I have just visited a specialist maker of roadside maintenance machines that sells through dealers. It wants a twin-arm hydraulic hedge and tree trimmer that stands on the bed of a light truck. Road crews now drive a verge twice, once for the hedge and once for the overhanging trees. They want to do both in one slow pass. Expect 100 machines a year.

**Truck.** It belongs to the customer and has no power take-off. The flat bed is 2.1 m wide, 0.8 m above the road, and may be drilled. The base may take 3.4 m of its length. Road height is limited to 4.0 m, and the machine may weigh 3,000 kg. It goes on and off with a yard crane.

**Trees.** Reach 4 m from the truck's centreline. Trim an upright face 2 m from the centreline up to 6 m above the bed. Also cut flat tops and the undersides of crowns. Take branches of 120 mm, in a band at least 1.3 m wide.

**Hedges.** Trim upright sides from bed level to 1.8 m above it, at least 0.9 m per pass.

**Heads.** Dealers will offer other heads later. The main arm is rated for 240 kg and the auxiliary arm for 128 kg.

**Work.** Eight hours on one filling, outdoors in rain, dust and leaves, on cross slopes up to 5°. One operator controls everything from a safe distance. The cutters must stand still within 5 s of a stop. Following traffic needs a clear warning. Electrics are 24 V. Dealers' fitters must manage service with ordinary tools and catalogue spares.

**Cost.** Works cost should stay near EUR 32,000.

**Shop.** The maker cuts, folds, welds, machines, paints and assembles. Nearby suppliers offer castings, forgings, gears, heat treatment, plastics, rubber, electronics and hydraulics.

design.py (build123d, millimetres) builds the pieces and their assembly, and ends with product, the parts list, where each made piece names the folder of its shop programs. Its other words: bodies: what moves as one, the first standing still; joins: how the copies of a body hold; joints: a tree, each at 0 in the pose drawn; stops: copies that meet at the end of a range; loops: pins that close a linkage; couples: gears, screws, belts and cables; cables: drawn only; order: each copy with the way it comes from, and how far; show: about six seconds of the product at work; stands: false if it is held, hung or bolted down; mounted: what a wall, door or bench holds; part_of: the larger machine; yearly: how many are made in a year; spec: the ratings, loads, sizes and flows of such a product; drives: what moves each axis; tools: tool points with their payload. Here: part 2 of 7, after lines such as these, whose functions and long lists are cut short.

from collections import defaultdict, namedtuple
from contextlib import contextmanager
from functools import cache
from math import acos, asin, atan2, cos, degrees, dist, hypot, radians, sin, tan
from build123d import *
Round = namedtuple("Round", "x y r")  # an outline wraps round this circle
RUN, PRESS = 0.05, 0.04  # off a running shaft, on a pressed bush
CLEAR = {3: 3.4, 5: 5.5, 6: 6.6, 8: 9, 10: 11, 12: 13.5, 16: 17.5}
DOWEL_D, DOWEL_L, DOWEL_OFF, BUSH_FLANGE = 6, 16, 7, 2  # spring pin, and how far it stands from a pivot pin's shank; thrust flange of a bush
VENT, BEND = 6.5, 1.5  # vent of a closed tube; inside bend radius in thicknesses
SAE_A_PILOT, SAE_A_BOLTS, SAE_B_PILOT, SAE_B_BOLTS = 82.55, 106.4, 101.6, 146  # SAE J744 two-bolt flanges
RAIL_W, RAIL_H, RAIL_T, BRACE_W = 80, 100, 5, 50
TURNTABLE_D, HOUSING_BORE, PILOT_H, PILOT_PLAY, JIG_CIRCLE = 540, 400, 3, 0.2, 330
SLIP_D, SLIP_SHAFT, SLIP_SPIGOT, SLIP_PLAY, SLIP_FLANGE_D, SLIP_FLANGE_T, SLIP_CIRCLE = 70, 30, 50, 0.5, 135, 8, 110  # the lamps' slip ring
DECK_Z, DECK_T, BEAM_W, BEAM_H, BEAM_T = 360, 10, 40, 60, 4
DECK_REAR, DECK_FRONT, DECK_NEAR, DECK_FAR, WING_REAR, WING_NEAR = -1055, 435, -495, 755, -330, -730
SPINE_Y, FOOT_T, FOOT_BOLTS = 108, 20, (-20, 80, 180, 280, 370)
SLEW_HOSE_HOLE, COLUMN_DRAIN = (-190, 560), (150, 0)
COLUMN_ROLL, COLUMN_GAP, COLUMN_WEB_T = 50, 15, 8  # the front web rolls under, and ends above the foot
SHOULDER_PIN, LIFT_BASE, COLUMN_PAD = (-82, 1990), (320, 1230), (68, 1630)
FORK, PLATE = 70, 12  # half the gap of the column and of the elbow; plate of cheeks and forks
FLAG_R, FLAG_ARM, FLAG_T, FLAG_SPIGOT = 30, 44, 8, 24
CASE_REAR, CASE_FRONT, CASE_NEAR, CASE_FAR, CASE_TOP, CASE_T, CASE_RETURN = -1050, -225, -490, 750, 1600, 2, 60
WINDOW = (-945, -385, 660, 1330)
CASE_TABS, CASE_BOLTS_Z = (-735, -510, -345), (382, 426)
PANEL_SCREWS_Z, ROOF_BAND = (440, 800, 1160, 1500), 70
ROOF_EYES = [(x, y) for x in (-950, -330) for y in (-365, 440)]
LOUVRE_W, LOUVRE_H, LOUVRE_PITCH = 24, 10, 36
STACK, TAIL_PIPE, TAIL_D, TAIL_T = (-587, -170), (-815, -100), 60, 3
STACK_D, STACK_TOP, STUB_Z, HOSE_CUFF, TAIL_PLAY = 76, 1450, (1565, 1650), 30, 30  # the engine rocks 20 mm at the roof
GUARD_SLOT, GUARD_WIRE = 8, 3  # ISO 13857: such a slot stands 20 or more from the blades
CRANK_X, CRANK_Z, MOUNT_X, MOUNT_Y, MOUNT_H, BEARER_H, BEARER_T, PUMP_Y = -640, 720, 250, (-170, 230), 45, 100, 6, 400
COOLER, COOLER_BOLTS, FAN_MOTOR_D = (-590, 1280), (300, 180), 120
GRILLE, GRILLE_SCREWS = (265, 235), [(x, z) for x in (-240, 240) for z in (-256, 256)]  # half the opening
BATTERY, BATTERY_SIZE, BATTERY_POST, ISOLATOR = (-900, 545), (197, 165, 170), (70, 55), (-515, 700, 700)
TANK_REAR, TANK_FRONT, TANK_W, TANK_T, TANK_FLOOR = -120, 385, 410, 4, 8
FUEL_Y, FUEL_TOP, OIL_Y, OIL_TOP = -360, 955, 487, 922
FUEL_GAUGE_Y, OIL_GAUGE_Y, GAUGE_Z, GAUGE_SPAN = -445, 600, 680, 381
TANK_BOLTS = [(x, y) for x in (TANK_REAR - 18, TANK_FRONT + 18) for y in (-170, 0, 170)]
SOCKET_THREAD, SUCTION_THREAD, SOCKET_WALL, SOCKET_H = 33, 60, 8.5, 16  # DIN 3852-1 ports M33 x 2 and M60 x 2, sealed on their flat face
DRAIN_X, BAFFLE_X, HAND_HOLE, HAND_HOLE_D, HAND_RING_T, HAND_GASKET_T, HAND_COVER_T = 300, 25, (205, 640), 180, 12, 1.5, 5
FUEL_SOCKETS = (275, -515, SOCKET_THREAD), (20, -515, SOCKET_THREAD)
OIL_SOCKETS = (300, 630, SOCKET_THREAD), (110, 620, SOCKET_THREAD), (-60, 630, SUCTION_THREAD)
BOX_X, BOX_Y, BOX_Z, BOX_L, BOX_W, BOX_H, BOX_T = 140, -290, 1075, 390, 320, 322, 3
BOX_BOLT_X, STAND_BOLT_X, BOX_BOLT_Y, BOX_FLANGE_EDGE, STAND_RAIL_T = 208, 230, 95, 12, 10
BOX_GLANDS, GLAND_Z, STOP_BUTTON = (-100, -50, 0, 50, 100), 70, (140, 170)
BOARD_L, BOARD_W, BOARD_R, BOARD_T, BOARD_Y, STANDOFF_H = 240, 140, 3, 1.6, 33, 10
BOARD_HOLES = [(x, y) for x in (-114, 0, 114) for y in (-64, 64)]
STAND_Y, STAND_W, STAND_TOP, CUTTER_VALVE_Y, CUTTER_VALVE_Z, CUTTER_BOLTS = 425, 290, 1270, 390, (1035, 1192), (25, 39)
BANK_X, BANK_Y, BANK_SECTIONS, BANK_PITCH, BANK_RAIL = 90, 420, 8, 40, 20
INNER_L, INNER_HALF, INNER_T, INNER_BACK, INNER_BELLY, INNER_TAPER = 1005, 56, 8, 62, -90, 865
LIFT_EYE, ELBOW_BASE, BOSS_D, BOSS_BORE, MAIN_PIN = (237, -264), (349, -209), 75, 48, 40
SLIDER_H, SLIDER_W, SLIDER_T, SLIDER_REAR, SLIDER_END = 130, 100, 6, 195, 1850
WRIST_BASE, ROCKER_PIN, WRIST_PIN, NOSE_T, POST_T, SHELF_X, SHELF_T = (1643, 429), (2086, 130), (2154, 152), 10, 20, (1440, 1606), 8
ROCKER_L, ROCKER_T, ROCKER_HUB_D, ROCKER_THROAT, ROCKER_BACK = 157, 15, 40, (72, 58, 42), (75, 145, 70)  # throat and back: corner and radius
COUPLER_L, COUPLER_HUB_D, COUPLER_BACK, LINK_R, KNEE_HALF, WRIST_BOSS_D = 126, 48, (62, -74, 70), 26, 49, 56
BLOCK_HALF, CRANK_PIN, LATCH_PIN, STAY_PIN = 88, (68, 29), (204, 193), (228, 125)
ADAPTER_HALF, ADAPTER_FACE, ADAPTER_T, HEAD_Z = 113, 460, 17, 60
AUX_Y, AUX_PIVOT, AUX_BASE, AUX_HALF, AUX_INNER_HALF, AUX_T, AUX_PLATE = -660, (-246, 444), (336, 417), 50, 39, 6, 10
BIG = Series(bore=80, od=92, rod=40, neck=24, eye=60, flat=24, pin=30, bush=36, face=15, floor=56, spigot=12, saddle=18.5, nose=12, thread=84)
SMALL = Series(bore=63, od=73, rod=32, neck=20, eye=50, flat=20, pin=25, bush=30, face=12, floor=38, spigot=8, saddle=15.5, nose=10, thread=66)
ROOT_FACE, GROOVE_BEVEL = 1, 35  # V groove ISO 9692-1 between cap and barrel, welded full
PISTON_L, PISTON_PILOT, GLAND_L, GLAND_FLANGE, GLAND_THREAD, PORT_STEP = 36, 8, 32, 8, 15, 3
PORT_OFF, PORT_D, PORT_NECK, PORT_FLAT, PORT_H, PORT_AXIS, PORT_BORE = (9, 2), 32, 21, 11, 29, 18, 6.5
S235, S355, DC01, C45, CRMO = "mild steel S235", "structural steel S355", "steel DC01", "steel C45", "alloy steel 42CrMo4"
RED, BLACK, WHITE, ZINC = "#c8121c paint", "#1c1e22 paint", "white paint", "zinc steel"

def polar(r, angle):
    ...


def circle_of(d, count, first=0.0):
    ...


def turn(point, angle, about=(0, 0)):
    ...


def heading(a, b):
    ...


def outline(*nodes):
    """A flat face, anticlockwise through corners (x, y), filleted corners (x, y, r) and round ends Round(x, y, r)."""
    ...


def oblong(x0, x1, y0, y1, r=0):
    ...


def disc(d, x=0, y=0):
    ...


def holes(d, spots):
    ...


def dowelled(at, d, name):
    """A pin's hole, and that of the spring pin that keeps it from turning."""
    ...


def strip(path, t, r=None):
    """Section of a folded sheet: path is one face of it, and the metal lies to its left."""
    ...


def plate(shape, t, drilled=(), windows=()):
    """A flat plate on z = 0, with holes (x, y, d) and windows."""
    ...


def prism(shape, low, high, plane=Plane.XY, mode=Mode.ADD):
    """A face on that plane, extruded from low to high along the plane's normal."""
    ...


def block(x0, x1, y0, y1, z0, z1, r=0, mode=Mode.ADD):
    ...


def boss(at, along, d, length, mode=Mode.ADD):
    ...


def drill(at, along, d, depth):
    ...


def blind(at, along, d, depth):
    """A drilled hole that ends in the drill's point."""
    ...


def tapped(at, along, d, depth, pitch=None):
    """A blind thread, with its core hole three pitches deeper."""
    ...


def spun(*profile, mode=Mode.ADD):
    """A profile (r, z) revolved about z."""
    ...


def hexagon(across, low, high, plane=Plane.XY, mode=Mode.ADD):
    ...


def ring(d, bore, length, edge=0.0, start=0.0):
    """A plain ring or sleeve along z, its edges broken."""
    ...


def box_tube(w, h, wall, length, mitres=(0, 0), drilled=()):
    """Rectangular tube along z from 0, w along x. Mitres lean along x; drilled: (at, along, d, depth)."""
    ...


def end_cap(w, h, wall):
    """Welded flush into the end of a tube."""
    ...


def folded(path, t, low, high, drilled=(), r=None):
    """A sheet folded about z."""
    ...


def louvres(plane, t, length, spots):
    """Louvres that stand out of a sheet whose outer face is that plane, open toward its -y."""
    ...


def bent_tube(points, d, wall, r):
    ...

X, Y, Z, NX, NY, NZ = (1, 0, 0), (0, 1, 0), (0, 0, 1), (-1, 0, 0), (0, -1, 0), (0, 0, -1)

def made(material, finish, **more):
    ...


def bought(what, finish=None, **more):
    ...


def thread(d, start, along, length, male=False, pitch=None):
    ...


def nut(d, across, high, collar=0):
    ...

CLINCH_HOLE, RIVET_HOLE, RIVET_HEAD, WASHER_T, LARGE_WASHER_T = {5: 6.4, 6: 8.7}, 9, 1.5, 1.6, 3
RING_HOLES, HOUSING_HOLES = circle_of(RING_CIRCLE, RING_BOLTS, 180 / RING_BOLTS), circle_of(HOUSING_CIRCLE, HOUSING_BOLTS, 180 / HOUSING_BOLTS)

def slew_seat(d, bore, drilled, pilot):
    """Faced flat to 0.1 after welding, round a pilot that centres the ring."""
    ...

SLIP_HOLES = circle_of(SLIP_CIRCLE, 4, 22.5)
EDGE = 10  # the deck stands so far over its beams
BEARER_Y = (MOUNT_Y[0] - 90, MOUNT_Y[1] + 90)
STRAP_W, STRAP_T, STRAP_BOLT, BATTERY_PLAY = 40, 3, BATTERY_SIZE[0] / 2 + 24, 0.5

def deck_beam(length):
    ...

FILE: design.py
@made(S235, RED)
def make_beam_cap():
    return end_cap(BEAM_W, BEAM_H, BEAM_T)


@made(S235, RED)
def make_deck_cross_beam():
    return deck_beam(DECK_FAR - DECK_NEAR - 2 * EDGE - 2 * BEAM_W)


@made(S235, RED)
def make_deck_side_beam():
    return deck_beam(DECK_FRONT - DECK_REAR - 2 * EDGE - BEAM_W)


@made(S235, RED)
def make_deck_wing_beam():
    return deck_beam(DECK_FRONT - WING_REAR - 2 * EDGE - BEAM_W)


@made(S235, RED)
def make_deck_wing_end():
    return deck_beam(DECK_NEAR - WING_NEAR - BEAM_W)


SPINE_L = DECK_FRONT - DECK_REAR - 2 * EDGE - 2 * BEAM_W


@made(S355, RED)
def make_deck_spine():
    """Solid bar that takes the column's bolts, and carries the engine behind the slewing ring."""
    start = DECK_REAR + EDGE + BEAM_W
    with BuildPart() as part:
        block(-BEAM_H / 2, BEAM_H / 2, -BEAM_H / 2, BEAM_H / 2, 0, SPINE_L)
        for x in FOOT_BOLTS:
            tapped((0, BEAM_H / 2, x - start), NY, 16, 30)
    return part.part


@made(S355, RED)
def make_turntable():
    return slew_seat(TURNTABLE_D, SLIP_SPIGOT + SLIP_PLAY, holes(16, HOUSING_HOLES) + holes(8, [(x, -y) for x, y in SLIP_HOLES]), HOUSING_BORE)


@made(S235, RED)
def make_engine_bearer():
    return box_tube(RAIL_W, BEARER_H, BEARER_T, BEARER_Y[1] - BEARER_Y[0], drilled=[((0, BEARER_H / 2, y - BEARER_Y[0]), NY, CLEAR[12], BEARER_T) for y in MOUNT_Y])


@made(S235, RED)
def make_housing_tab():
    return plate(outline((-20, 0), (20, 0), (20, 90, 8), (-20, 90, 8)), DECK_T, [(0, z - DECK_Z, 10) for z in CASE_BOLTS_Z])


@made(S355, RED)
def make_aux_bracket():
    shape = outline((-305, DECK_Z), (395, DECK_Z), (395, 462, 10), (-150, 462, 60), Round(*AUX_PIVOT, 46), (-305, 400))
    return plate(shape, AUX_PLATE, [(*AUX_PIVOT, BIG.eye + 0.4), *dowelled(AUX_BASE, SMALL.pin, "aux base")])


@made(S355, RED)
def make_aux_bracket_end():
    return plate(oblong(-AUX_INNER_HALF, AUX_INNER_HALF, 0, 95), AUX_PLATE)


COLUMN_Z = DECK_Z + FOOT_T
FLAG_TURNS = {"shoulder": 45, "lift base": 270, "lift eye": 95, "elbow base": 180, "elbow": 75, "elbow eye": 0}
# Each pin is welded to its flag in a jig, so that its grease hole lies on the neutral axis at the greatest load, and on the compressed side at the others
GREASE_TURNS = {"shoulder": 195, "lift base": 15, "lift eye": 255, "elbow base": 280, "elbow": 115, "elbow eye": 300}


def flagged(at, d, name):
    """A pin's hole, and the thread that holds its flag."""
    return [(*at, d), (*turn((FLAG_ARM, 0), FLAG_TURNS[name], at), 8)]


@made(S355, RED)
def make_column_foot():
    return plate(oblong(FOOT_BOLTS[0] - 30, FOOT_BOLTS[-1] + 30, -138, 138, 15), FOOT_T, [(*COLUMN_DRAIN, 60)] + [(x, s * SPINE_Y, CLEAR[16]) for x in FOOT_BOLTS for s in (-1, 1)])


@made(S355, RED)
def make_column_side():
    shape = outline((-10, COLUMN_Z), (370, COLUMN_Z), (370, 1150), Round(*LIFT_BASE, 55), (225, 1410, 150), (135, 1700, 500), (45, 1920, 300), Round(*SHOULDER_PIN, 85), (-105, 1765, 300), (-62, 1450, 500))
    return plate(shape, PLATE, flagged(SHOULDER_PIN, MAIN_PIN, "shoulder") + flagged(LIFT_BASE, BIG.pin, "lift base"))


COLUMN_FRONT, COLUMN_BACK = [(358, COLUMN_Z + COLUMN_GAP + COLUMN_ROLL), (358, 1130), (245, 1190), (30, 1850)], [(-85, 1800), (-50, 1450), (2, COLUMN_Z)]


@made(S235, RED)
def make_column_front():
    x, z = COLUMN_FRONT[0]
    return folded([(x - COLUMN_ROLL, z - COLUMN_ROLL), *COLUMN_FRONT], COLUMN_WEB_T, -FORK, FORK, r=16)


@made(S235, RED)
def make_column_back():
    """Its top is folded over, square to the front web, and roofs the column."""
    slope, (x, z) = heading(*COLUMN_FRONT[-2:]) - 90, COLUMN_BACK[0]
    reach = turn((COLUMN_FRONT[-1][0] - x, COLUMN_FRONT[-1][1] - z), -slope)[0] - COLUMN_WEB_T
    return folded([turn((reach, 0), slope, (x, z)), *COLUMN_BACK], COLUMN_WEB_T, -FORK, FORK, r=16)


@made(S235, RED)
def make_weld_pad():
    """Spare base for a hose clamp."""
    return plate(oblong(-27, 27, -15, 15, 3), 6, [(0, 0, 6)])


# ======== Engine housing ========

CASE_WALL_TOP = CASE_TOP - CASE_T
REAR_LOUVRES = (400, [(x, 520 + k * 3 * LOUVRE_PITCH) for x in (-260, 260) for k in range(10)])
PANEL_HALF, CASE_Y = (CASE_FAR - CASE_NEAR) / 2 - 12, (CASE_FAR + CASE_NEAR) / 2
PANEL_SCREWS_Y = PANEL_HALF - 22


def case_wall(y, inward):
    """The features that both side walls have: returns at both edges, and their holes."""
    path = [(CASE_REAR, y + inward * CASE_RETURN), (CASE_REAR, y), (CASE_FRONT, y), (CASE_FRONT, y + inward * CASE_RETURN)]
    prism(strip(path[::inward], CASE_T), DECK_Z, CASE_WALL_TOP)
    for x in CASE_TABS:
        for z in CASE_BOLTS_Z:
            drill((x, y, z), (0, inward, 0), CLEAR[10], CASE_T)
    for z in PANEL_SCREWS_Z:
        drill((CASE_REAR, CASE_Y - inward * PANEL_SCREWS_Y, z), X, CLINCH_HOLE[5], CASE_T)


@made(DC01, RED)
def make_near_wall():
    with BuildPart() as part:
        case_wall(CASE_NEAR, 1)
        prism(oblong(*WINDOW, 6), -CASE_NEAR - CASE_T, -CASE_NEAR, Plane.XZ, Mode.SUBTRACT)
    return part.part


@made(DC01, RED)
def make_far_wall():
    with BuildPart() as part:
        case_wall(CASE_FAR, -1)
        prism(Pos(*COOLER) * oblong(-GRILLE[0], GRILLE[0], -GRILLE[1], GRILLE[1], 6), -CASE_FAR, CASE_T - CASE_FAR, Plane.XZ, Mode.SUBTRACT)
        for x, z in GRILLE_SCREWS:
            drill((COOLER[0] + x, CASE_FAR, COOLER[1] + z), NY, CLINCH_HOLE[5], CASE_T)
        prism(oblong(-575, -455, 470, 920), -CASE_FAR, CASE_T - CASE_FAR, Plane.XZ, Mode.SUBTRACT)
        for sx in (-1, 1):
            for sz in (-1, 1):
                drill((COOLER[0] + sx * COOLER_BOLTS[0], CASE_FAR, COOLER[1] + sz * COOLER_BOLTS[1]), NY, CLEAR[8], CASE_T)
    return part.part


@bought("steel louvre grille 530 x 470, 65% free area", RED, material=DC01, grams=3000)
def make_cooler_grille():
    """Comes off for cleaning the core."""
    x, y = GRILLE
    with BuildPart() as part:
        block(-x - 18, x + 18, -y - 32, y + 32, 0, CASE_T, 6)
        block(-x - 2, x + 2, -y - 2, y + 2, 0, LOUVRE_H + CASE_T)
        block(-x, x, -y, y, 0, LOUVRE_H + CASE_T, mode=Mode.SUBTRACT)
        for at in range(LOUVRE_PITCH // 2 - y, y, LOUVRE_PITCH):
            prism(outline((at + 5, 1), (at + 7, 1), (at - 3, LOUVRE_H + 1), (at - 5, LOUVRE_H + 1)), -x, x, Plane.YZ)
        for spot in GRILLE_SCREWS:
            drill((*spot, 0), Z, CLEAR[5], CASE_T)
    return part.part


@made(DC01, RED)
def make_service_panel():
    with BuildPart() as part:
        block(-PANEL_HALF, PANEL_HALF, DECK_Z + 5, CASE_WALL_TOP - 25, -CASE_T, 0)
        louvres(Plane.XY, CASE_T, *REAR_LOUVRES)
        for x in (-PANEL_SCREWS_Y, PANEL_SCREWS_Y):
            for z in PANEL_SCREWS_Z:
                drill((x, z, 0), NZ, CLEAR[5], CASE_T)
    return part.part


@made(DC01, RED)
def make_roof():
    """Its bands at front and rear lie between the returns of the walls."""
    inside = (CASE_NEAR + CASE_RETURN + 1, CASE_FAR - CASE_RETURN - 1)
    with BuildPart() as part:
        prism(strip([(CASE_FRONT, CASE_TOP - ROOF_BAND), (CASE_FRONT, CASE_TOP), (CASE_REAR, CASE_TOP), (CASE_REAR, CASE_TOP - ROOF_BAND)], CASE_T), -inside[1], -inside[0], Plane.XZ)
        for y0, y1 in ((CASE_NEAR, inside[0]), (inside[1], CASE_FAR)):
            block(CASE_REAR, CASE_FRONT, y0, y1, CASE_WALL_TOP, CASE_TOP)
        for x in (CASE_REAR, CASE_FRONT - 8):
            for y in (inside[0], inside[1] - 4):
                block(x, x + 8, y, y + 4, CASE_TOP - ROOF_BAND, CASE_TOP, mode=Mode.SUBTRACT)  # bend relief
        for x, y, d in [(*STACK, STACK_D + 0.4), (*TAIL_PIPE, TAIL_D + 2 * TAIL_PLAY), *holes(CLEAR[12], ROOF_EYES)]:
            drill((x, y, CASE_TOP), NZ, d, CASE_T)
    return part.part


@made(S235, RED)
def make_air_stub():
    """Welded through the roof: the pre-cleaner sits on it, and the intake hose hangs from it."""
    return ring(STACK_D, STACK_D - 2 * CASE_T, STUB_Z[1] - STUB_Z[0])


@bought("expanded steel mesh, diamond 30 x 60 x 3", "#8e1018 paint", material=S235, grams=1900)
def make_window_mesh():
    x0, x1, z0, z1 = WINDOW
    spots = [(x + 15 * (row % 2), z0 + 5 + 30 * row) for row in range(23) for x in range(x0 + 3, x1, 30)]
    with BuildPart() as part:
        diamonds = [Wire.make_polygon([(x - 13, z), (x, z - 26), (x + 13, z), (x, z + 26)]) for x, z in spots]
        prism(Face(oblong(x0 - 25, x1 + 25, z0 - 30, z1 + 30).outer_wire(), diamonds), 0, 2)
    return part.part


@bought("lifting eye bolt DIN 580 M12", ZINC, grams=180, threads=[thread(12, (0, 0, 0), NZ, 20, True)])
def make_lifting_eye():
    with BuildPart() as part:
        spun((0, -20), (6, -20), (6, 0), (15, 0), (15, 5), (9, 11), (0, 11))
        with Locations((0, 0, 31)):
            Torus(21, 6, rotation=(90, 0, 0))
    return part.part


# ======== Power pack ========

ENGINE = "open diesel power unit, 4 cylinders, 37 kW, governed at 2300 r/min, with radiator, fan and belt guards, air cleaner, shielded silencer, 24 V starter and alternator"
FOOT_Z = DECK_Z + BEARER_H + MOUNT_H - CRANK_Z
FAN_Z, SILENCER_Z, CLEANER_Z = 220, 520, 600
SHROUD_D, SHROUD_Y, PUMP_HUB_D, SILENCER_D, SILENCER_L = 470, -325, 110, 160, 440
TAIL_SEAT = SILENCER_Z + CRANK_Z + 120


@bought(ENGINE, "dark grey paint", grams=235000, threads=[thread(12, (s * SAE_B_BOLTS / 2, PUMP_Y, 0), NY, 24) for s in (-1, 1)])
def make_engine():
    """About the crankshaft, which lies along y."""
    with BuildPart() as part:
        prism(outline((-110, -290, 20), (110, -290, 20), (125, -150), (160, -110, 20), (160, 30, 40), (115, 110, 40), (115, 330, 10), (85, 335), (75, 410, 25), (-75, 410, 25), (-85, 335), (-115, 330, 10), (-115, 110, 40), (-160, 30, 40), (-160, -110, 20), (-125, -150)), -290, 250, Plane.XZ)
        boss((0, 285, 0), Y, 404, 90)  # flywheel housing SAE 4
        boss((0, 375, 0), Y, 220, PUMP_Y - 375)
        boss((0, -250, 0), NY, 160, 35)  # crankshaft pulley
        boss((0, -250, FAN_Z), NY, PUMP_HUB_D, 70)  # water pump
        boss((172, -240, 170), Y, 140, 170)  # alternator
        boss((195, 90, 20), Y, 110, 190)  # starter
        boss((-150, -60, 0), NX, 95, 120)  # oil filter
        for s in (-1, 1):
            boss((s * 140, -200, 280), Y, 70, 440)  # manifolds
            for y in MOUNT_Y:
                block(min(s * 100, s * (MOUNT_X + 35)), max(s * 100, s * (MOUNT_X + 35)), y - 40, y + 40, FOOT_Z, FOOT_Z + 12)
                drill((s * MOUNT_X, y, FOOT_Z), Z, CLEAR[12], 12)
            block(s * 120 - 15, s * 120 + 15, -380, -240, -110, -90)  # radiator brackets
            drill((s * SAE_B_BOLTS / 2, PUMP_Y, 0), NY, 12, 24)
        drill((0, PUMP_Y, 0), NY, SAE_B_PILOT, 10)
    return part.part


@bought(ENGINE, "black plastic", grams=1500)
def make_engine_fan():
    with BuildPart() as part:
        boss((0, 0, 0), Z, 130, 30)
        for k in range(7):
            prism(outline(*[turn(p, k * 360 / 7) for p in ((50, -18), (205, -50), (215, 45), (50, 22))]), 10, 16)
    return part.part


@bought(ENGINE, "black paint", grams=22000)
def make_radiator():
    with BuildPart() as part:
        block(-270, 270, -440, -370, -90, 570, 8)
        for x in range(-240, 241, 30):
            block(x - 8, x + 8, -440, -432, -30, 500, mode=Mode.SUBTRACT)
        boss((0, SHROUD_Y, FAN_Z), NY, SHROUD_D, 45)
        drill((0, SHROUD_Y, FAN_Z), NY, SHROUD_D - 10, 45)
        boss((0, -405, 570), Z, 45, 25)
        for x in (-252, 252):
            hexagon(16, 440, 446, Plane.XZ.shift_origin((x, 0, 550)))
    return part.part


def finger_guard(d, hub):
    """Wire rings on six spokes, from the hub out to d."""
    with BuildSketch() as sketch:
        for r in range(d // 2, hub // 2, -GUARD_SLOT - GUARD_WIRE):
            Circle(r)
            Circle(r - GUARD_WIRE, mode=Mode.SUBTRACT)
        for angle in (0, 60, 120):
            Rectangle(d - GUARD_WIRE, 2 * GUARD_WIRE, rotation=angle)
        Circle(hub / 2)
    return sketch.face()


@bought(ENGINE, ZINC, grams=1600)
def make_fan_guard():
    """A basket that closes the shroud on the engine's side, round the water pump."""
    depth = 25
    with BuildPart() as part:
        spun((SHROUD_D / 2 - 2, 0), (SHROUD_D / 2, 0), (SHROUD_D / 2, depth), (SHROUD_D / 2 - 2, depth))
        prism(finger_guard(SHROUD_D, PUMP_HUB_D + 36), depth - GUARD_WIRE, depth)
        drill((0, 0, 0), Z, PUMP_HUB_D + GUARD_SLOT, depth)
    return part.part


@bought(ENGINE, "black paint", grams=1800)
def make_belt_guard():
    """Over the pulleys of crankshaft, water pump and alternator."""
    with BuildPart() as part:
        for out, depth, mode in ((0, 46, Mode.ADD), (-1.5, 44.5, Mode.SUBTRACT)):
            prism(outline(Round(0, 0, 95 + out), Round(172, 170, 55 + out), Round(0, FAN_Z, 75 + out)), 250, 250 + depth, Plane.XZ, mode)
        drill((0, -250, FAN_Z), NY, PUMP_HUB_D + GUARD_SLOT, 46)
    return part.part


@bought(ENGINE, "black plastic", grams=4500)
def make_air_cleaner():
    x, y = STACK[0] - CRANK_X, STACK[1]
    with BuildPart() as part:
        boss((x + 40, y - 80, CLEANER_Z), Y, 190, 380)
        boss((x, y, CLEANER_Z), Z, STACK_D, STACK_TOP - CRANK_Z - CLEANER_Z)
        drill((x, y, STACK_TOP - CRANK_Z), NZ, STACK_D - 6, 50)
        boss((140, 60, 315), Z, 48, CLEANER_Z - 335)
    return part.part


@bought(ENGINE, "blackened steel", grams=9000)
def make_silencer():
    x, y = TAIL_PIPE[0] - CRANK_X, TAIL_PIPE[1]
    with BuildPart() as part:
        boss((x, y - 70, SILENCER_Z), Y, SILENCER_D, SILENCER_L)
        boss((x, y, SILENCER_Z), Z, TAIL_D, TAIL_SEAT - CRANK_Z - SILENCER_Z)
        drill((x, y, TAIL_SEAT - CRANK_Z), NZ, TAIL_D - 2 * TAIL_T, 50)
        boss((-140, 200, 315), Z, 48, SILENCER_Z - 335)
    return part.part


@bought(ENGINE, "stainless steel", grams=2000)
def make_heat_shield():
    """A sleeve that stands off the silencer on two ribs."""
    x, y = TAIL_PIPE[0] - CRANK_X, TAIL_PIPE[1]
    with BuildPart() as part:
        boss((x, y - 70, SILENCER_Z), Y, SILENCER_D + 24, SILENCER_L)
        drill((x, y - 70, SILENCER_Z), Y, SILENCER_D + 22, SILENCER_L)
        for at in (y - 60, y + SILENCER_L - 82):
            boss((x, at, SILENCER_Z), Y, SILENCER_D + 24, 2)
            drill((x, at, SILENCER_Z), Y, SILENCER_D, 2)
        drill((x, y, SILENCER_Z), Z, TAIL_D + 12, SILENCER_D)
        drill((-140, 200, SILENCER_Z), NZ, 60, SILENCER_D)
    return part.part


@bought("corrugated intake hose, bore 76, with two worm-drive clamps", "black rubber", material="rubber EPDM", grams=450)
def make_intake_hose():
    """z = 0 is the mouth of the air cleaner; the folds let the engine rock under the roof."""
    b, free, count = (STACK_D - PRESS) / 2, STUB_Z[0] - STACK_TOP, 14
    folds = [(b + 9 * (k % 2), free * k / count) for k in range(count + 1)]
    with BuildPart() as part:
        spun((b, -HOSE_CUFF), (b + 5, -HOSE_CUFF), *[(r + 5, z) for r, z in folds], (b + 5, free + HOSE_CUFF), (b, free + HOSE_CUFF), *folds[::-1])
    return part.part


@bought("air pre-cleaner cap with hose clamp, 76 mm inlet", "black plastic", grams=900)
def make_air_cap():
    b, seat = STACK_D / 2, STUB_Z[1] - CASE_TOP
    with BuildPart() as part:
        spun((b, 5), (b + 5, 5), (b + 5, 30), (118, 30), (118, 118, 20), (0, 126), (0, seat), (b, seat))
    return part.part


@bought("exhaust sleeve clamp 60 x 64", "stainless steel", grams=260)
def make_exhaust_clamp():
    return ring(TAIL_D + 6, TAIL_D - PRESS, 64, 1, -32)


def tail_pipe_path():
    top = CASE_TOP + 105 - TAIL_SEAT
    return [(0, 0, 0), (0, 0, top), (-145 * sin(radians(55)), 0, top + 145 * cos(radians(55)))]


@made(S235, BLACK)
def make_tail_pipe():
    return bent_tube(tail_pipe_path(), TAIL_D, TAIL_T, 2 * TAIL_D)


@bought("rubber engine mount 70 x 45, M12 stud and M12 thread", "black rubber", grams=450, threads=[thread(12, (0, 0, 0), NZ, 25, True), thread(12, (0, 0, MOUNT_H), NZ, 18)])
def make_engine_mount():
    with BuildPart() as part:
        spun((0, -25), (6, -25), (6, 0), (35, 0), (35, 4), (30, MOUNT_H / 2), (35, MOUNT_H - 4), (35, MOUNT_H), (6, MOUNT_H), (6, MOUNT_H - 18), (0, MOUNT_H - 18))
    return part.part


PUMP_SECTIONS = (70, 155, 240)


@bought("triple gear pump 12 + 14 + 14 cm3, 21 MPa, SAE B, with drive coupling", "aluminium", grams=21000)
def make_pump():
    with BuildPart() as part:
        prism(outline(Round(0, -1, 60), Round(SAE_B_BOLTS / 2, 0, 15), Round(0, 1, 60), Round(-SAE_B_BOLTS / 2, 0, 15)), 0, 16)
        boss((0, 0, 0), NZ, SAE_B_PILOT - RUN, 9)
        block(-50, 50, -62, 62, 16, 290, 25)
        for z in PUMP_SECTIONS:
            block(-56, 56, -68, 68, z - 32, z + 32, 22)
        for s in (-1, 1):
            drill((s * SAE_B_BOLTS / 2, 0, 0), Z, CLEAR[12], 16)
    return part.part


COOLER_HOLES = [(sx * COOLER_BOLTS[0], sz * COOLER_BOLTS[1]) for sx in (-1, 1) for sz in (-1, 1)]


@bought("air-blast oil cooler 100 L/min with cold bypass and duct, guarded fan 24 V 150 W with thermostat", "black paint", grams=17000, threads=[thread(8, (x, y, 0), Z, 16) for x, y in COOLER_HOLES])
def make_oil_cooler():
    with BuildPart() as part:
        block(-COOLER_BOLTS[0] - 15, COOLER_BOLTS[0] + 15, -250, 250, 15, 80, 10)
        for out, mode in ((8, Mode.ADD), (3, Mode.SUBTRACT)):  # duct to the wall
            block(-GRILLE[0] - out, GRILLE[0] + out, -GRILLE[1] - out, GRILLE[1] + out, 0, 15, mode=mode)
        boss((0, 0, 80), Z, 400, 45)
        drill((0, 0, 90), Z, 385, 45)
        prism(finger_guard(394, FAN_MOTOR_D + 10), 125 - GUARD_WIRE, 125)
        boss((0, 0, 80), Z, FAN_MOTOR_D, 70)
        for x, y in COOLER_HOLES:
            boss((x, y, 0), Z, 24, 15)
            drill((x, y, 0), Z, 8, 16)
    return part.part


@bought("sealed starter battery 12 V 45 Ah, 197 x 165 x 170", "black plastic", grams=14000)
def make_battery():
    w, l, h = BATTERY_SIZE
    with BuildPart() as part:
        prism(outline((-w / 2, 0), (w / 2, 0), (w / 2, h, 8), (-w / 2, h, 8)), -l / 2, l / 2, Plane.XZ)
        for s in (-1, 1):
            boss((s * BATTERY_POST[0], BATTERY_POST[1], h), Z, 18, 18)
    return part.part


def strap_path(out=0.0):
    """The strap's inner face, or a line so far out from it."""
    x, top, foot = BATTERY_SIZE[0] / 2 + BATTERY_PLAY + out, BATTERY_SIZE[2] + out, STRAP_BOLT + 12
    return [(-foot, out), (-x, out), (-x, top), (x, top), (x, out), (foot, out)]


@made(S235, ZINC)
def make_battery_strap():
    return folded(strap_path(), STRAP_T, -STRAP_W / 2, STRAP_W / 2, [((s * STRAP_BOLT, 0, 0), Y, CLEAR[8], STRAP_T) for s in (-1, 1)])


@made(S235, RED)
def make_battery_stop():
    return plate(oblong(-60, 60, 0, 15), DECK_T)


@bought("tubular cable lug 35 mm2, M8", "tin", material="copper", grams=20)
def make_earth_lug():
    """Bolted on a bare spot of the deck; its barrel is bent upright."""
    with BuildPart() as part:
        block(-10, 28, -9, 9, 0, STRAP_T, 4)
        boss((20, 0, 0), Z, 14, 26)
        drill((0, 0, 0), Z, CLEAR[8], STRAP_T)
    return part.part


SWITCH_NECK, SWITCH_NECK_L, SWITCH_HOLE, ISOLATOR_POST_T = 22, 14, 22.5, 6  # IEC 60947-5-1 panel hole


def switch_head(knob, high):
    with BuildPart() as part:
        spun((0, -SWITCH_NECK_L), (SWITCH_NECK / 2, -SWITCH_NECK_L), (SWITCH_NECK / 2, 0), (15, 0), (15, 8), (9, 10), (9, high - 14), (knob / 2, high - 12), (knob / 2, high, 6), (0, high))
    return part.part


def switch_body(d):
    """Screwed on the neck of its head, behind the wall."""
    with BuildPart() as part:
        spun((0, -45), (d / 2, -45), (d / 2, 0), (SWITCH_NECK / 2, 0), (SWITCH_NECK / 2, -SWITCH_NECK_L), (0, -SWITCH_NECK_L))
    return part.part


HEAD_THREAD, BODY_THREAD = ([thread(SWITCH_NECK, (0, 0, 0), NZ, SWITCH_NECK_L, male, 1)] for male in (True, False))

@made(S235, RED)
def make_isolator_post():
    """Stands behind the opening of the far wall, which the knob reaches through."""
    high = ISOLATOR[2] - DECK_Z
    return plate(outline((-60, 0), (60, 0), Round(0, high, 40)), ISOLATOR_POST_T, [(0, high, SWITCH_HOLE)])


@bought("battery isolator 24 V 250 A with 30 A fuse", "black plastic", grams=260, threads=BODY_THREAD)
def make_isolator():
    return switch_body(56)


@bought("isolator knob, 22 mm neck", "red plastic", grams=40, threads=HEAD_THREAD)
def make_isolator_knob():
    return switch_head(46, 90)


# ======== Tanks and valves ========

TANK_Z = DECK_Z + TANK_FLOOR
TANK_HALF = TANK_W / 2


def tank_shell(top, gauge_y):
    path = [(TANK_REAR, TANK_HALF), (TANK_REAR, -TANK_HALF), (TANK_FRONT, -TANK_HALF), (TANK_FRONT, TANK_HALF)]
    return folded(path, TANK_T, TANK_Z, top - TANK_T, [((TANK_FRONT, gauge_y, GAUGE_Z + s * GAUGE_SPAN / 2), NX, CLEAR[10], TANK_T) for s in (-1, 1)])


def tank_back(top, drilled=()):
    return plate(oblong(TANK_REAR + TANK_T, TANK_FRONT - TANK_T, TANK_Z, top - TANK_T), TANK_T, drilled)


def socket_hole(d):
    return d + 2 * SOCKET_WALL - 7.6


def tank_lid(sockets, middle):
    return plate(oblong(TANK_REAR - 3, TANK_FRONT + 3, -TANK_HALF - 3, TANK_HALF + 3, 8), TANK_T, [(x, y - middle, socket_hole(d)) for x, y, d in sockets])


@made(S235, RED)
def make_tank_floor():
    return plate(oblong(TANK_REAR - 36, TANK_FRONT + 36, -TANK_HALF - 6, TANK_HALF + 6, 8), TANK_FLOOR, [(DRAIN_X, 0, socket_hole(SOCKET_THREAD)), *holes(CLEAR[8], TANK_BOLTS)])


@made(S235, RED)
def make_tank_baffle():
    """Stands between return and suction; the oil goes round its near end."""
    y = TANK_HALF - TANK_T
    return plate(outline((90 - y, 0), (y - 15, 0), (y, 15), (y, 450), (90 - y, 450)), TANK_T)


@made(S235, RED)
def make_fuel_tank_shell():
    return tank_shell(FUEL_TOP, FUEL_GAUGE_Y - FUEL_Y)


@made(S235, RED)
def make_oil_tank_shell():
    return tank_shell(OIL_TOP, OIL_GAUGE_Y - OIL_Y)


@made(S235, RED)
def make_fuel_tank_back():
    return tank_back(FUEL_TOP)


@made(S235, RED)
def make_oil_tank_back():
    return tank_back(OIL_TOP, [(*HAND_HOLE, HAND_HOLE_D)])


HAND_COVER_D, HAND_BOLTS = HAND_HOLE_D + 60, circle_of(HAND_HOLE_D + 30, 8)


@made(S235, RED)
def make_hand_hole_ring():
    return plate(disc(HAND_COVER_D), HAND_RING_T, [(0, 0, HAND_HOLE_D), *holes(8, HAND_BOLTS)])


@bought("oil-proof fibre flange gasket 240 x 180 x 1.5", "dark grey plastic", grams=50)
def make_hand_hole_gasket():
    return plate(disc(HAND_COVER_D), HAND_GASKET_T, [(0, 0, HAND_HOLE_D), *holes(CLEAR[8], HAND_BOLTS)])


@made(S235, RED)
def make_hand_hole_cover():
    return plate(disc(HAND_COVER_D), HAND_COVER_T, holes(CLEAR[8], HAND_BOLTS))


@made(S235, RED)
def make_fuel_tank_lid():
    return tank_lid(FUEL_SOCKETS, FUEL_Y)


@made(S235, RED)
def make_oil_tank_lid():
    return tank_lid(OIL_SOCKETS, OIL_Y)


def socket(d):
    r, b = d / 2 + SOCKET_WALL, d / 2
    with BuildPart() as part:
        spun((b, -TANK_T), (r - 4, -TANK_T), (r - 4, 0), (r, 0), (r, SOCKET_H - 1), (r - 1, SOCKET_H), (b, SOCKET_H))
    return part.part


@made(S235, RED, threads=[thread(SOCKET_THREAD, (0, 0, SOCKET_H), NZ, SOCKET_H + TANK_T, pitch=2)])
def make_tank_socket():
    return socket(SOCKET_THREAD)


@made(S235, RED, threads=[thread(SUCTION_THREAD, (0, 0, SOCKET_H), NZ, SOCKET_H + TANK_T, pitch=2)])
def make_suction_socket():
    return socket(SUCTION_THREAD)


PORT_THREAD = [thread(SOCKET_THREAD, (0, 0, 0), NZ, 16, True, 2)]


def tank_fitting(d, high, dip=0, dip_d=28, stud=SOCKET_THREAD, across=41):
    """Screwed into a tank socket, on its own sealing ring."""
    with BuildPart() as part:
        boss((0, 0, 0), NZ, stud, 16)
        hexagon(across, 0, 10)
        spun((0, 10), (d / 2, 10), (d / 2, high, 5), (0, high))
        if dip:
            boss((0, 0, -16), NZ, dip_d, dip)
    return part.part


@bought("filler breather cap M33 x 2", "blackened steel", grams=220, threads=PORT_THREAD)
def make_filler_cap():
    return tank_fitting(68, 54)


@bought("magnetic drain plug DIN 910 M33 x 2, with sealing ring", ZINC, grams=190, threads=PORT_THREAD)
def make_drain_plug():
    with BuildPart() as part:
        boss((0, 0, 0), NZ, SOCKET_THREAD, 16)
        boss((0, 0, 0), Z, 39, 5)
        hexagon(27, 5, 16)
    return part.part


@bought("fuel pick-up and return M33 x 2", ZINC, grams=350, threads=PORT_THREAD)
def make_fuel_pickup():
    return tank_fitting(30, 30, 540, 12)


@bought("tank-top return filter 10 um, 100 L/min, with oil level and temperature switch, M33 x 2", "aluminium", grams=2200, threads=PORT_THREAD)
def make_return_filter():
    return tank_fitting(100, 170, 380)


@bought("suction pipe with strainer, 110 L/min, bore 48, M60 x 2", ZINC, grams=2200, threads=[thread(SUCTION_THREAD, (0, 0, 0), NZ, 16, True, 2)])
def make_suction_pipe():
    return tank_fitting(68, 85, 490, 54, SUCTION_THREAD, 70)


@bought("level gauge, 381 centres, for M10 banjo bolts", "aluminium", grams=380)
def make_level_gauge():
    with BuildPart() as part:
        block(-17, 17, -GAUGE_SPAN / 2 - 20, GAUGE_SPAN / 2 + 20, 0, 20, 5)
        for s in (-1, 1):
            block(-6, 6, min(s * 8, s * 165), max(s * 8, s * 165), 15, 20, 4, Mode.SUBTRACT)
            drill((0, s * GAUGE_SPAN / 2, 0), Z, CLEAR[10], 20)
    return part.part


CUTTER_HOLES = [(sy * CUTTER_BOLTS[0], sz * CUTTER_BOLTS[1]) for sy in (-1, 1) for sz in (-1, 1)]
BANK_L = BANK_SECTIONS * BANK_PITCH + 80
BANK_HOLES = [(s * (BANK_L / 2 - 18), k * 35) for s in (-1, 1) for k in (-1, 1)]


@made(S235, RED)
def make_valve_stand():
    path = [(TANK_FRONT - 70, OIL_TOP), (TANK_FRONT - 4, OIL_TOP), (TANK_FRONT - 4, STAND_TOP)]
    with BuildPart() as part:
        prism(strip(path, 5), -STAND_Y - STAND_W / 2 + 4, -STAND_Y + STAND_W / 2 - 8, Plane.XZ)
        for y, z in CUTTER_HOLES:
            for middle in CUTTER_VALVE_Z:
                drill((TANK_FRONT, CUTTER_VALVE_Y + y, middle + z), NX, CLEAR[8], 10)
    return part.part


@made(S235, RED)
def make_valve_rail():
    return plate(oblong(-15, 15, -55, 55), BANK_RAIL, [(0, y, 8) for _, y in BANK_HOLES[:2]])


@bought("cutter valve block 60 L/min, relief 18 MPa, spring-closed brake valve 18 MPa in the return, make-up check, solenoid 24 V 22 W", ZINC, grams=6500, threads=[thread(8, (x, y, 0), Z, 16) for x, y in CUTTER_HOLES])
def make_cutter_valve():
    with BuildPart() as part:
        block(-45, 45, -58, 58, 0, 85, 4)
        boss((45, 0, 45), X, 42, 60)
        boss((-45, 20, 45), NX, 24, 35)
        hexagon(22, 0, 32, Plane((45, 40, 20), z_dir=X))  # the brake valve
        for x, y in CUTTER_HOLES:
            drill((x, y, 0), Z, 8, 16)
    return part.part


@bought("proportional valve bank, 8 sections, 30 L/min, unloader, relief 18 MPa, port reliefs, solenoids 24 V 20 W", "dark grey paint", grams=34000)
def make_valve_bank():
    with BuildPart() as part:
        block(-BANK_L / 2, BANK_L / 2, -50, 50, 0, 20, 4)
        for k in range(BANK_SECTIONS):
            x = (k - (BANK_SECTIONS - 1) / 2) * BANK_PITCH
            block(x - 19.5, x + 19.5, -50, 50, 20, 100, 3)
            boss((x, -110, 55), Y, 36, 220)
        for x, y in BANK_HOLES:
            drill((x, y, 0), Z, CLEAR[8], 20)
    return part.part


# ======== Control box ========

BOX_RIM, BOX_WALL_H, GASKET_W, GASKET_T = (38, 18), BOX_H - BOX_T, 10, 2.4
BOX_LID_SCREWS = [(s * (BOX_L / 2 - 27), k * 110) for s in (-1, 1) for k in (-1, 1)]
RECEIVER_AT, RECEIVER_FEET, BOX_STAND = (0, -99), 95, (BOX_L / 2 - 20, 130)
STAND_FOOT = FUEL_TOP + STAND_RAIL_T - BOX_Z
BOX_BOLTS, STAND_BOLTS = ([(x, s * BOX_BOLT_Y) for s in (-1, 1)] for x in (BOX_BOLT_X, STAND_BOLT_X))
AERIAL_AT = (-110, -100)


def box_flange(bolts, d, t):
    return plate(oblong(BOX_STAND[0] - 5, bolts[0][0] + BOX_FLANGE_EDGE, -BOX_STAND[1], BOX_STAND[1]), t, holes(d, bolts))


@made(S235, RED)
def make_stand_rail():
    """Welded on the tank's lid, which closes its threads."""
    return box_flange(STAND_BOLTS, 8, STAND_RAIL_T)


@made(S235, RED)
def make_box_foot():
    return box_flange(BOX_BOLTS, CLEAR[8], TANK_T)


@made(S235, RED)
def make_box_stand():
    """A channel under each end of the box; its lower flange is the longer, so that a socket passes the upper one."""
    x, y = BOX_STAND[0] - TANK_T, BOX_STAND[1]
    with BuildPart() as part:
        prism(strip([(BOX_BOLT_X + BOX_FLANGE_EDGE, -TANK_T), (x, -TANK_T), (x, STAND_FOOT), (STAND_BOLT_X + BOX_FLANGE_EDGE, STAND_FOOT)], TANK_T), -y, y, Plane.XZ)
        for spot in BOX_BOLTS:
            drill((*spot, -TANK_T), NZ, CLEAR[8], TANK_T)
        for spot in STAND_BOLTS:
            drill((*spot, STAND_FOOT), Z, CLEAR[8], TANK_T)
    return part.part


@made(S235, RED)
def make_box_stand_side():
    x = BOX_STAND[0]
    return plate(oblong(-x, x, STAND_FOOT, -TANK_T, 3), BOX_T)


@made(DC01, RED)
def make_box_tub():
    x, y = BOX_L / 2, BOX_W / 2
    with BuildPart() as part:
        prism(strip([(-x, BOX_WALL_H), (-x, 0), (x, 0), (x, BOX_WALL_H)], BOX_T), BOX_T - y, y - BOX_T, Plane.XZ)
        for spot, d in [*[((u, v + BOARD_Y), 3) for u, v in BOARD_HOLES], *[((s * RECEIVER_FEET, RECEIVER_AT[1]), CLINCH_HOLE[5]) for s in (-1, 1)]]:
            drill((*spot, 0), Z, d, BOX_T)
        for v in BOX_GLANDS:
            drill((-x, v, GLAND_Z), X, 20.5, BOX_T)
    return part.part


def box_side(drilled=()):
    x, r = BOX_L / 2, (BEND + 1) * BOX_T
    return plate(outline((-x, 0, r), (x, 0, r), (x, BOX_WALL_H), (-x, BOX_WALL_H)), BOX_T, drilled)


@made(DC01, RED)
def make_box_rim():
    x, y = BOX_L / 2, BOX_W / 2
    return plate(oblong(-x, x, -y, y), BOX_T, holes(CLINCH_HOLE[6], BOX_LID_SCREWS), [oblong(BOX_RIM[0] - x, x - BOX_RIM[0], BOX_RIM[1] - y, y - BOX_RIM[1], 8)])


@made(DC01, RED)
def make_box_near_side():
    return box_side([(*STOP_BUTTON, SWITCH_HOLE)])


@made(DC01, RED)
def make_box_far_side():
    return box_side()


@made(DC01, RED)
def make_box_lid():
    y = BOX_W / 2 + 6
    with BuildPart() as part:
        prism(strip([(y, -25), (y, CASE_T), (-y, CASE_T), (-y, -25)], CASE_T), -BOX_L / 2 - 3, BOX_L / 2 + 3, Plane.YZ)
        for spot in BOX_LID_SCREWS:
            drill((*spot, 0), Z, CLEAR[6], CASE_T)
        drill((*AERIAL_AT, 0), Z, 20.5, CASE_T)
    return part.part


@bought("closed-cell NBR foam gasket tape 10 x 2.4, self-adhesive", "black foam", material="foam", grams=5)
def make_lid_gasket():
    x, y = BOX_L / 2 - 4, BOX_W / 2 - 4
    return plate(oblong(-x, x, -y, y), GASKET_T, windows=[oblong(GASKET_W - x, x - GASKET_W, GASKET_W - y, y - GASKET_W)])


@bought("mushroom stop head, latching, 22 mm neck", "red plastic", grams=40, threads=HEAD_THREAD)
def make_stop_button():
    return switch_head(40, 34)


@bought("emergency stop contact block, 2 NC, 24 V 6 A", "black plastic", grams=50, threads=BODY_THREAD)
def make_stop_contacts():
    return switch_body(38)


@bought("cable gland M20 x 1.5", "black plastic", grams=12, threads=[thread(20, (0, 0, 0), NZ, 10, True, 1.5)])
def make_cable_gland():
    with BuildPart() as part:
        boss((0, 0, -10), Z, 20, 34)
        hexagon(24, 0, 16)
        drill((0, 0, -10), Z, 12.5, 34)
    return part.part


@bought("gland lock nut M20 x 1.5", "black plastic", grams=3, threads=[thread(20, (0, 0, 0), Z, 5, pitch=1.5)])
def make_gland_nut():
    return nut(20, 26, 5)


@bought("radio receiver 433 MHz 24 V 3 W, aerial socket, serial output and two stop contacts, sold with its LCD handset", "yellow plastic", grams=650)
def make_receiver():
    with BuildPart() as part:
        block(-RECEIVER_FEET - 10, RECEIVER_FEET + 10, -15, 15, 0, 4, 4)
        block(-80, 80, -42, 42, 0, 55, 10)
        for s in (-1, 1):
            drill((s * RECEIVER_FEET, 0, 0), Z, CLEAR[5], 4)
    return part.part


@bought("quarter-wave whip aerial 433 MHz, sealed panel mount M20 x 1.5, with coaxial lead", "black plastic", grams=70, threads=[thread(20, (0, 0, 0), NZ, 10, True, 1.5)])
def make_aerial():
    """The steel lid is its ground plane."""
    with BuildPart() as part:
        spun((0, -10), (10, -10), (10, 0), (16, 0), (16, 8), (6, 24), (2.5, 40), (2.5, 170), (0, 170))
    return part.part


@bought("hexagon spacer M3 x 10, male and female", "brass", grams=2, threads=[thread(3, (0, 0, 0), NZ, 5, True), thread(3, (0, 0, STANDOFF_H), NZ, 7)])
def make_board_spacer():
    with BuildPart() as part:
        hexagon(5.5, 0, STANDOFF_H)
        boss((0, 0, 0), NZ, 3, 5)
        drill((0, 0, STANDOFF_H), NZ, 3, 7)
    return part.part


@made("FR4", "green plastic")
def make_valve_board():
    return plate(oblong(-BOARD_L / 2, BOARD_L / 2, -BOARD_W / 2, BOARD_W / 2, BOARD_R), BOARD_T, holes(3.2, BOARD_HOLES))


# ======== Pins, bushes and bosses ========

PIN_HEAD, PIN_RECESS = 6, 12
PIN_FLOAT = 1.5  # a pin stands proud of its welded fork, so that the end washer seats on the pin


def flag_pin(d, grip):
    """Its flag is welded on the spigot; grease reaches the bushes through the middle."""
    r, end = (d - RUN) / 2, -grip - 3
    with BuildPart() as part:
        spun((0, end), (r - 1, end), (r, end + 2.5), (r, 0), (FLAG_SPIGOT / 2, 0), (FLAG_SPIGOT / 2, FLAG_T + 3), (FLAG_SPIGOT / 2 - 1, FLAG_T + 4), (0, FLAG_T + 4))
        drill((0, 0, FLAG_T + 4), NZ, 10, 8)
        blind((0, 0, FLAG_T + 4), NZ, 9, grip / 2 + FLAG_T + 8)
        drill((r, 0, -grip / 2), NX, 4, r)
    return part.part


def headed_pin(d, grip, head=None):
    """An end washer and a screw hold it. A pin that links turn on has a wide head, for a spring pin into the cheek; the others name their head."""
    r, big, end = (d - RUN) / 2, (head or d + 25) / 2, -grip - PIN_FLOAT
    with BuildPart() as part:
        spun((0, end), (r - 1, end), (r, end + 2), (r, 0), (big, 0), (big, PIN_HEAD - 1), (big - 1, PIN_HEAD), (0, PIN_HEAD))
        tapped((0, 0, end), Z, 8, 16)
        if not head:
            drill((d / 2 + DOWEL_OFF, 0, 0), Z, DOWEL_D, PIN_HEAD)
    return part.part


@bought("slotted spring pin ISO 8752, 6 x 16", "blackened steel", material="spring steel", grams=2)
def make_spring_pin():
    return ring(DOWEL_D + PRESS, DOWEL_D - 2.4, DOWEL_L, 0.4)


@made(CRMO, ZINC)
def make_main_pin():
    return flag_pin(MAIN_PIN, 2 * (FORK + PLATE))


@made(CRMO, ZINC)
def make_long_ram_pin():
    return flag_pin(BIG.pin, 2 * (FORK + PLATE))


@made(CRMO, ZINC)
def make_short_ram_pin():
    return flag_pin(BIG.pin, 2 * (INNER_HALF + PLATE))


@made(S355, ZINC)
def make_pin_flag():
    return plate(outline(Round(0, 0, FLAG_R), Round(FLAG_ARM, 0, 14)), FLAG_T, [(0, 0, FLAG_SPIGOT + 0.3), (FLAG_ARM, 0, CLEAR[8])])


@made(CRMO, ZINC)
def make_knee_pin():
    return headed_pin(SMALL.pin, 2 * (AUX_INNER_HALF + AUX_PLATE))


@made(CRMO, ZINC)
def make_fork_pin():
    return headed_pin(SMALL.pin, 2 * (AUX_HALF + AUX_PLATE))


@made(CRMO, ZINC)
def make_post_pin():
    return headed_pin(SMALL.pin, SLIDER_W + 2 * POST_T)


@made(CRMO, ZINC)
def make_telescope_pin():
    return headed_pin(SMALL.pin, 2 * (FORK + PLATE), 35)


@made(CRMO, ZINC)
def make_block_pin():
    return headed_pin(SMALL.pin, 2 * (BLOCK_HALF + PLATE))


@made(CRMO, "#f59a00 paint")
def make_head_pin():
    with BuildPart() as part:
        add(headed_pin(SMALL.pin, 2 * (ADAPTER_HALF + PLATE), 50))
        drill((0, 0, PIN_HEAD), NZ, PIN_RECESS, 4)
    return part.part


@made(CRMO, ZINC)
def make_latch_pin():
    return headed_pin(SMALL.pin, 2 * (ADAPTER_HALF + PLATE), 35)


@made(CRMO, ZINC)
def make_wrist_pin():
    return headed_pin(BIG.pin, 2 * (BLOCK_HALF + PLATE))


@made(CRMO, ZINC)
def make_aux_pin():
    return headed_pin(BIG.pin, 2 * (AUX_HALF + AUX_PLATE))


@made(S235, ZINC)
def make_end_washer():
    return plate(disc(38), 4, [(0, 0, CLEAR[8])])


BUSH_L, HINGE_FLANGE = {MAIN_PIN: 40, BIG.pin: 30, SMALL.pin: 20}, 0.7


def oilless(size, grams):
    """An s6 bush for a seat of H7; its graphite plugs need no grease."""
    return bought("graphite-plugged bronze bush " + size, "bronze", material="phosphor bronze", grams=grams)


def flanged_bush(seat, bore, length, flange=BUSH_FLANGE):
    """Its flange stops the press, and takes the pivot's side load."""
    b, r, f = bore / 2, (seat + PRESS) / 2, seat / 2 + 4
    with BuildPart() as part:
        spun((b, 0.6), (b + 0.6, 0), (r - 0.6, 0), (r, 0.6), (r, length - flange), (f, length - flange), (f, length - flange / 2), (f - 1, length), (b + 0.6, length), (b, length - 0.6))
    return part.part


@oilless("with flange, 40 x 48 x 40", 190)
def make_main_bush():
    return flanged_bush(BOSS_BORE, MAIN_PIN, BUSH_L[MAIN_PIN])


@oilless("with flange, 30 x 36 x 30", 80)
def make_big_bush():
    return flanged_bush(BIG.bush, BIG.pin, BUSH_L[BIG.pin])


@oilless("with flange, 25 x 30 x 20", 37)
def make_small_bush():
    return flanged_bush(SMALL.bush, SMALL.pin, BUSH_L[SMALL.pin])


@oilless("25 x 30 x 12", 22)
def make_link_bush():
    """Captive between the rod's eye and the rocker."""
    return ring(SMALL.bush + PRESS, SMALL.pin, PLATE, 0.5)


@oilless("with flange, 25 x 30 x 10", 18)
def make_hinge_bush():
    return flanged_bush(SMALL.bush, SMALL.pin, AUX_PLATE + HINGE_FLANGE, HINGE_FLANGE)


def hub(d, bore, span, flanges=2):
    """span is its width over the flanges of its bushes."""
    length = span - flanges * BUSH_FLANGE
    return ring(d, bore, length, 1, -length / 2)


@made(S355, RED)
def make_boom_boss():
    return hub(BOSS_D, BOSS_BORE, 2 * FORK - 2)


@made(S355, RED)
def make_aux_boss():
    return hub(BIG.eye, BIG.bush, 2 * AUX_HALF - 1)


@made(S355, RED)
def make_wrist_boss():
    return hub(WRIST_BOSS_D, BIG.bush, BLOCK_HALF - 1 - SLIDER_W / 2, 1)


@made(S355, RED)
def make_rocker_hub():
    return hub(ROCKER_HUB_D, SMALL.bush, SLIDER_W - 1)


@made(S355, RED)
def make_coupler_hub():
    return hub(COUPLER_HUB_D, SMALL.bush, 2 * BLOCK_HALF - 2)


# ======== Cylinders: z from the base pin toward the rod pin ========

def ram_gland(ram):
    return ram.series.floor + PISTON_L + ram.stroke + ram.stop


def ram_ports(ram):
    return ram.series.floor + PORT_OFF[0], ram_gland(ram) - PORT_OFF[1]


def barrel_start(s):
    return s.floor - s.spigot


def groove_half(s):
    """How far each bevel of the cap's seam opens at the outside."""
    return round(((s.od - s.bore) / 2 - ROOT_FACE) * tan(radians(GROOVE_BEVEL)), 1)


def barrel(ram):
    s, mouth = ram.series, ram_gland(ram) + GLAND_L
    b, t, relief = s.bore / 2, s.thread / 2, mouth - GLAND_THREAD
    with BuildPart() as part:
        spun((b, barrel_start(s)), (b + ROOT_FACE, barrel_start(s)), (s.od / 2, barrel_start(s) + groove_half(s)), (s.od / 2, mouth), (t, mouth), (t, relief), (t + 0.2, relief), (t + 0.2, relief - 3), (t - 1, relief - 3), (b, relief - 6))
        for z in ram_ports(ram):
            at, inward = (*polar(s.od / 2, ram.port_turn), z), (*polar(-1, ram.port_turn), 0)
            blind(at, inward, 12.5, 2)
            drill(at, inward, PORT_BORE, 12)
    return part.part


def barrel_thread(ram):
    return [thread(ram.series.thread, (0, 0, ram_gland(ram) + GLAND_L), NZ, GLAND_THREAD, pitch=1.5)]


def rod_length(ram):
    return ram.closed - ram.series.flat - ram.series.floor - PISTON_L


ROD_SPIGOT, ROD_RELIEF, NECK_GROOVE, NECK_CORD = PISTON_L - 0.5, (-10.5, -7.5), (-5.7, -3), 2


def pilot(s):
    return s.neck + 2


def rod_thread(s):
    return [thread(s.neck, (0, 0, -ROD_SPIGOT), Z, ROD_SPIGOT + ROD_RELIEF[0], True, 1.5)]


def rod(ram):
    """z = 0 is the face of the piston; a stop tube is clamped between that and the shoulder. Its point is welded to the eye in several passes, out to the rod's full diameter."""
    r, t, p, end, nose = (ram.series.rod - RUN) / 2, ram.series.neck / 2, (pilot(ram.series) - RUN) / 2, rod_length(ram), ram.series.nose / 2
    with BuildPart() as part:
        spun((0, -ROD_SPIGOT), (t - 1, -ROD_SPIGOT), (t, 1 - ROD_SPIGOT), (t, ROD_RELIEF[0]), (t - 1.2, ROD_RELIEF[0]), (t - 1.2, ROD_RELIEF[1]), (p, ROD_RELIEF[1]),
             (p, NECK_GROOVE[0]), (p - 1.5, NECK_GROOVE[0]), (p - 1.5, NECK_GROOVE[1]), (p, NECK_GROOVE[1]), (p, ram.stop), (r - 1, ram.stop), (r, ram.stop + 3), (r, end - r + nose), (nose, end), (0, end))
    return part.part


def cap_blank(s):
    """Its spigot centres the barrel, and backs the root of the seam."""
    top, r, b = barrel_start(s), s.od / 2, s.bore / 2 - 0.15
    with BuildPart() as part:
        spun((0, s.face), (r - 2, s.face), (r, s.face + 2), (r, top - groove_half(s)), (s.bore / 2 + ROOT_FACE, top), (b, top), (b, s.floor - 1), (b - 1, s.floor), (0, s.floor))
    return part.part


def cap(s):
    """The eye lies in a saddle right across it, and is welded all round with a leg of 8: along both flanks, which open by 60 degrees, and across both ends."""
    mouth = s.saddle + s.flat - s.face
    with BuildPart() as part:
        add(cap_blank(s))
        prism(outline((-mouth, s.face), (mouth, s.face), (s.saddle, s.flat), (-s.saddle, s.flat)), -s.od, s.od, Plane.XZ, Mode.SUBTRACT)
    return part.part


def eye(s, length):
    """Along z, with a flat toward +x for the weld."""
    with BuildPart() as part:
        add(hub(s.eye, s.bush, length))
        block(s.flat, s.eye, -s.eye, s.eye, -length, length, mode=Mode.SUBTRACT)
    return part.part


GUIDE_T, GUIDE_GROOVE, PISTON_LANDS, PISTON_GAP, LOCK_SCREW_Z, LOCK_SCREW_L = 1.5, (-13.5, -6.5), (-23, -5), 0.2, -29.5, 16
SEAL_T, SEAL_GROOVE = 5.5, (-20.2, -16)  # ISO 7425-1
ROD_SEAL_T, ROD_SEAL_GROOVE = 4, (13, 19.3)  # ISO 5597
WIPER_GROOVE, SEAL_LIP = (GLAND_L + 1, GLAND_L + 5), 0.4
GLAND_GROOVE, GLAND_GROOVE_T, BACKUP_T = (5.2, 10.6), 2.4, 1.4  # ISO 3601-2, for an O-ring and its back-up ring


def piston(s):
    """z = 0 is its face toward the rod. Both ends are stepped, so that they leave the ports open; a set screw locks it on the rod."""
    r, seal, guide, t, p = s.bore / 2 - PISTON_GAP, s.bore / 2 - SEAL_T, s.bore / 2 - GUIDE_T, s.neck / 2, pilot(s) / 2
    step = r - PORT_STEP
    with BuildPart() as part:
        spun((t, -PISTON_PILOT), (t, -PISTON_L), (step - 0.5, -PISTON_L), (step, 0.5 - PISTON_L), (step, PISTON_LANDS[0]), (r, PISTON_LANDS[0]), (r, SEAL_GROOVE[0]), (seal, SEAL_GROOVE[0]), (seal, SEAL_GROOVE[1]), (r, SEAL_GROOVE[1]),
             (r, GUIDE_GROOVE[0]), (guide, GUIDE_GROOVE[0]), (guide, GUIDE_GROOVE[1]), (r, GUIDE_GROOVE[1]), (r, PISTON_LANDS[1]), (step, PISTON_LANDS[1]), (step, -0.5), (step - 0.5, 0), (p + 0.5, 0), (p, -1.5), (p, -PISTON_PILOT))
        drill((0, r, LOCK_SCREW_Z), NY, 6, r)
        for x, y in circle_of(s.bore - 20, 2):
            blind((x, y, -PISTON_L), Z, 5.5, 6)  # for a pin spanner
    return part.part


def piston_thread(s):
    return [thread(s.neck, (0, 0, -PISTON_L), Z, PISTON_L - PISTON_PILOT, pitch=1.5)]


def gland(s):
    """z = 0 is its face toward the piston."""
    b, r, t, top, relief = s.rod / 2 + 0.02, (s.bore - RUN) / 2, s.thread / 2, GLAND_L + GLAND_FLANGE, GLAND_L - 3
    root = s.bore / 2 - GLAND_GROOVE_T
    with BuildPart() as part:
        spun((b, 1), (b + 1, 0), (r - PORT_STEP - 0.5, 0), (r - PORT_STEP, 0.5), (r - PORT_STEP, 2.5), (r - 0.5, 2.5), (r, 3.5), (r, GLAND_GROOVE[0]), (root, GLAND_GROOVE[0]), (root, GLAND_GROOVE[1]), (r, GLAND_GROOVE[1]), (r, GLAND_L - GLAND_THREAD), (t - 1, GLAND_L - GLAND_THREAD), (t, GLAND_L - GLAND_THREAD + 1),
             (t, relief), (t - 1.2, relief), (t - 1.2, GLAND_L), (s.od / 2, GLAND_L), (s.od / 2, top - 1), (s.od / 2 - 1, top), (b, top),
             (b, WIPER_GROOVE[1]), (b + 4, WIPER_GROOVE[1]), (b + 4, WIPER_GROOVE[0]), (b, WIPER_GROOVE[0]), (b, ROD_SEAL_GROOVE[1]), (b + ROD_SEAL_T, ROD_SEAL_GROOVE[1]), (b + ROD_SEAL_T, ROD_SEAL_GROOVE[0]), (b, ROD_SEAL_GROOVE[0]))
        for x, y in circle_of(s.bore - 8, 2):
            blind((x, y, top), NZ, 5.5, 4)  # for a pin spanner
    return part.part


def gland_thread(s):
    return [thread(s.thread, (0, 0, GLAND_L - GLAND_THREAD), Z, GLAND_THREAD - 3, True, 1.5)]
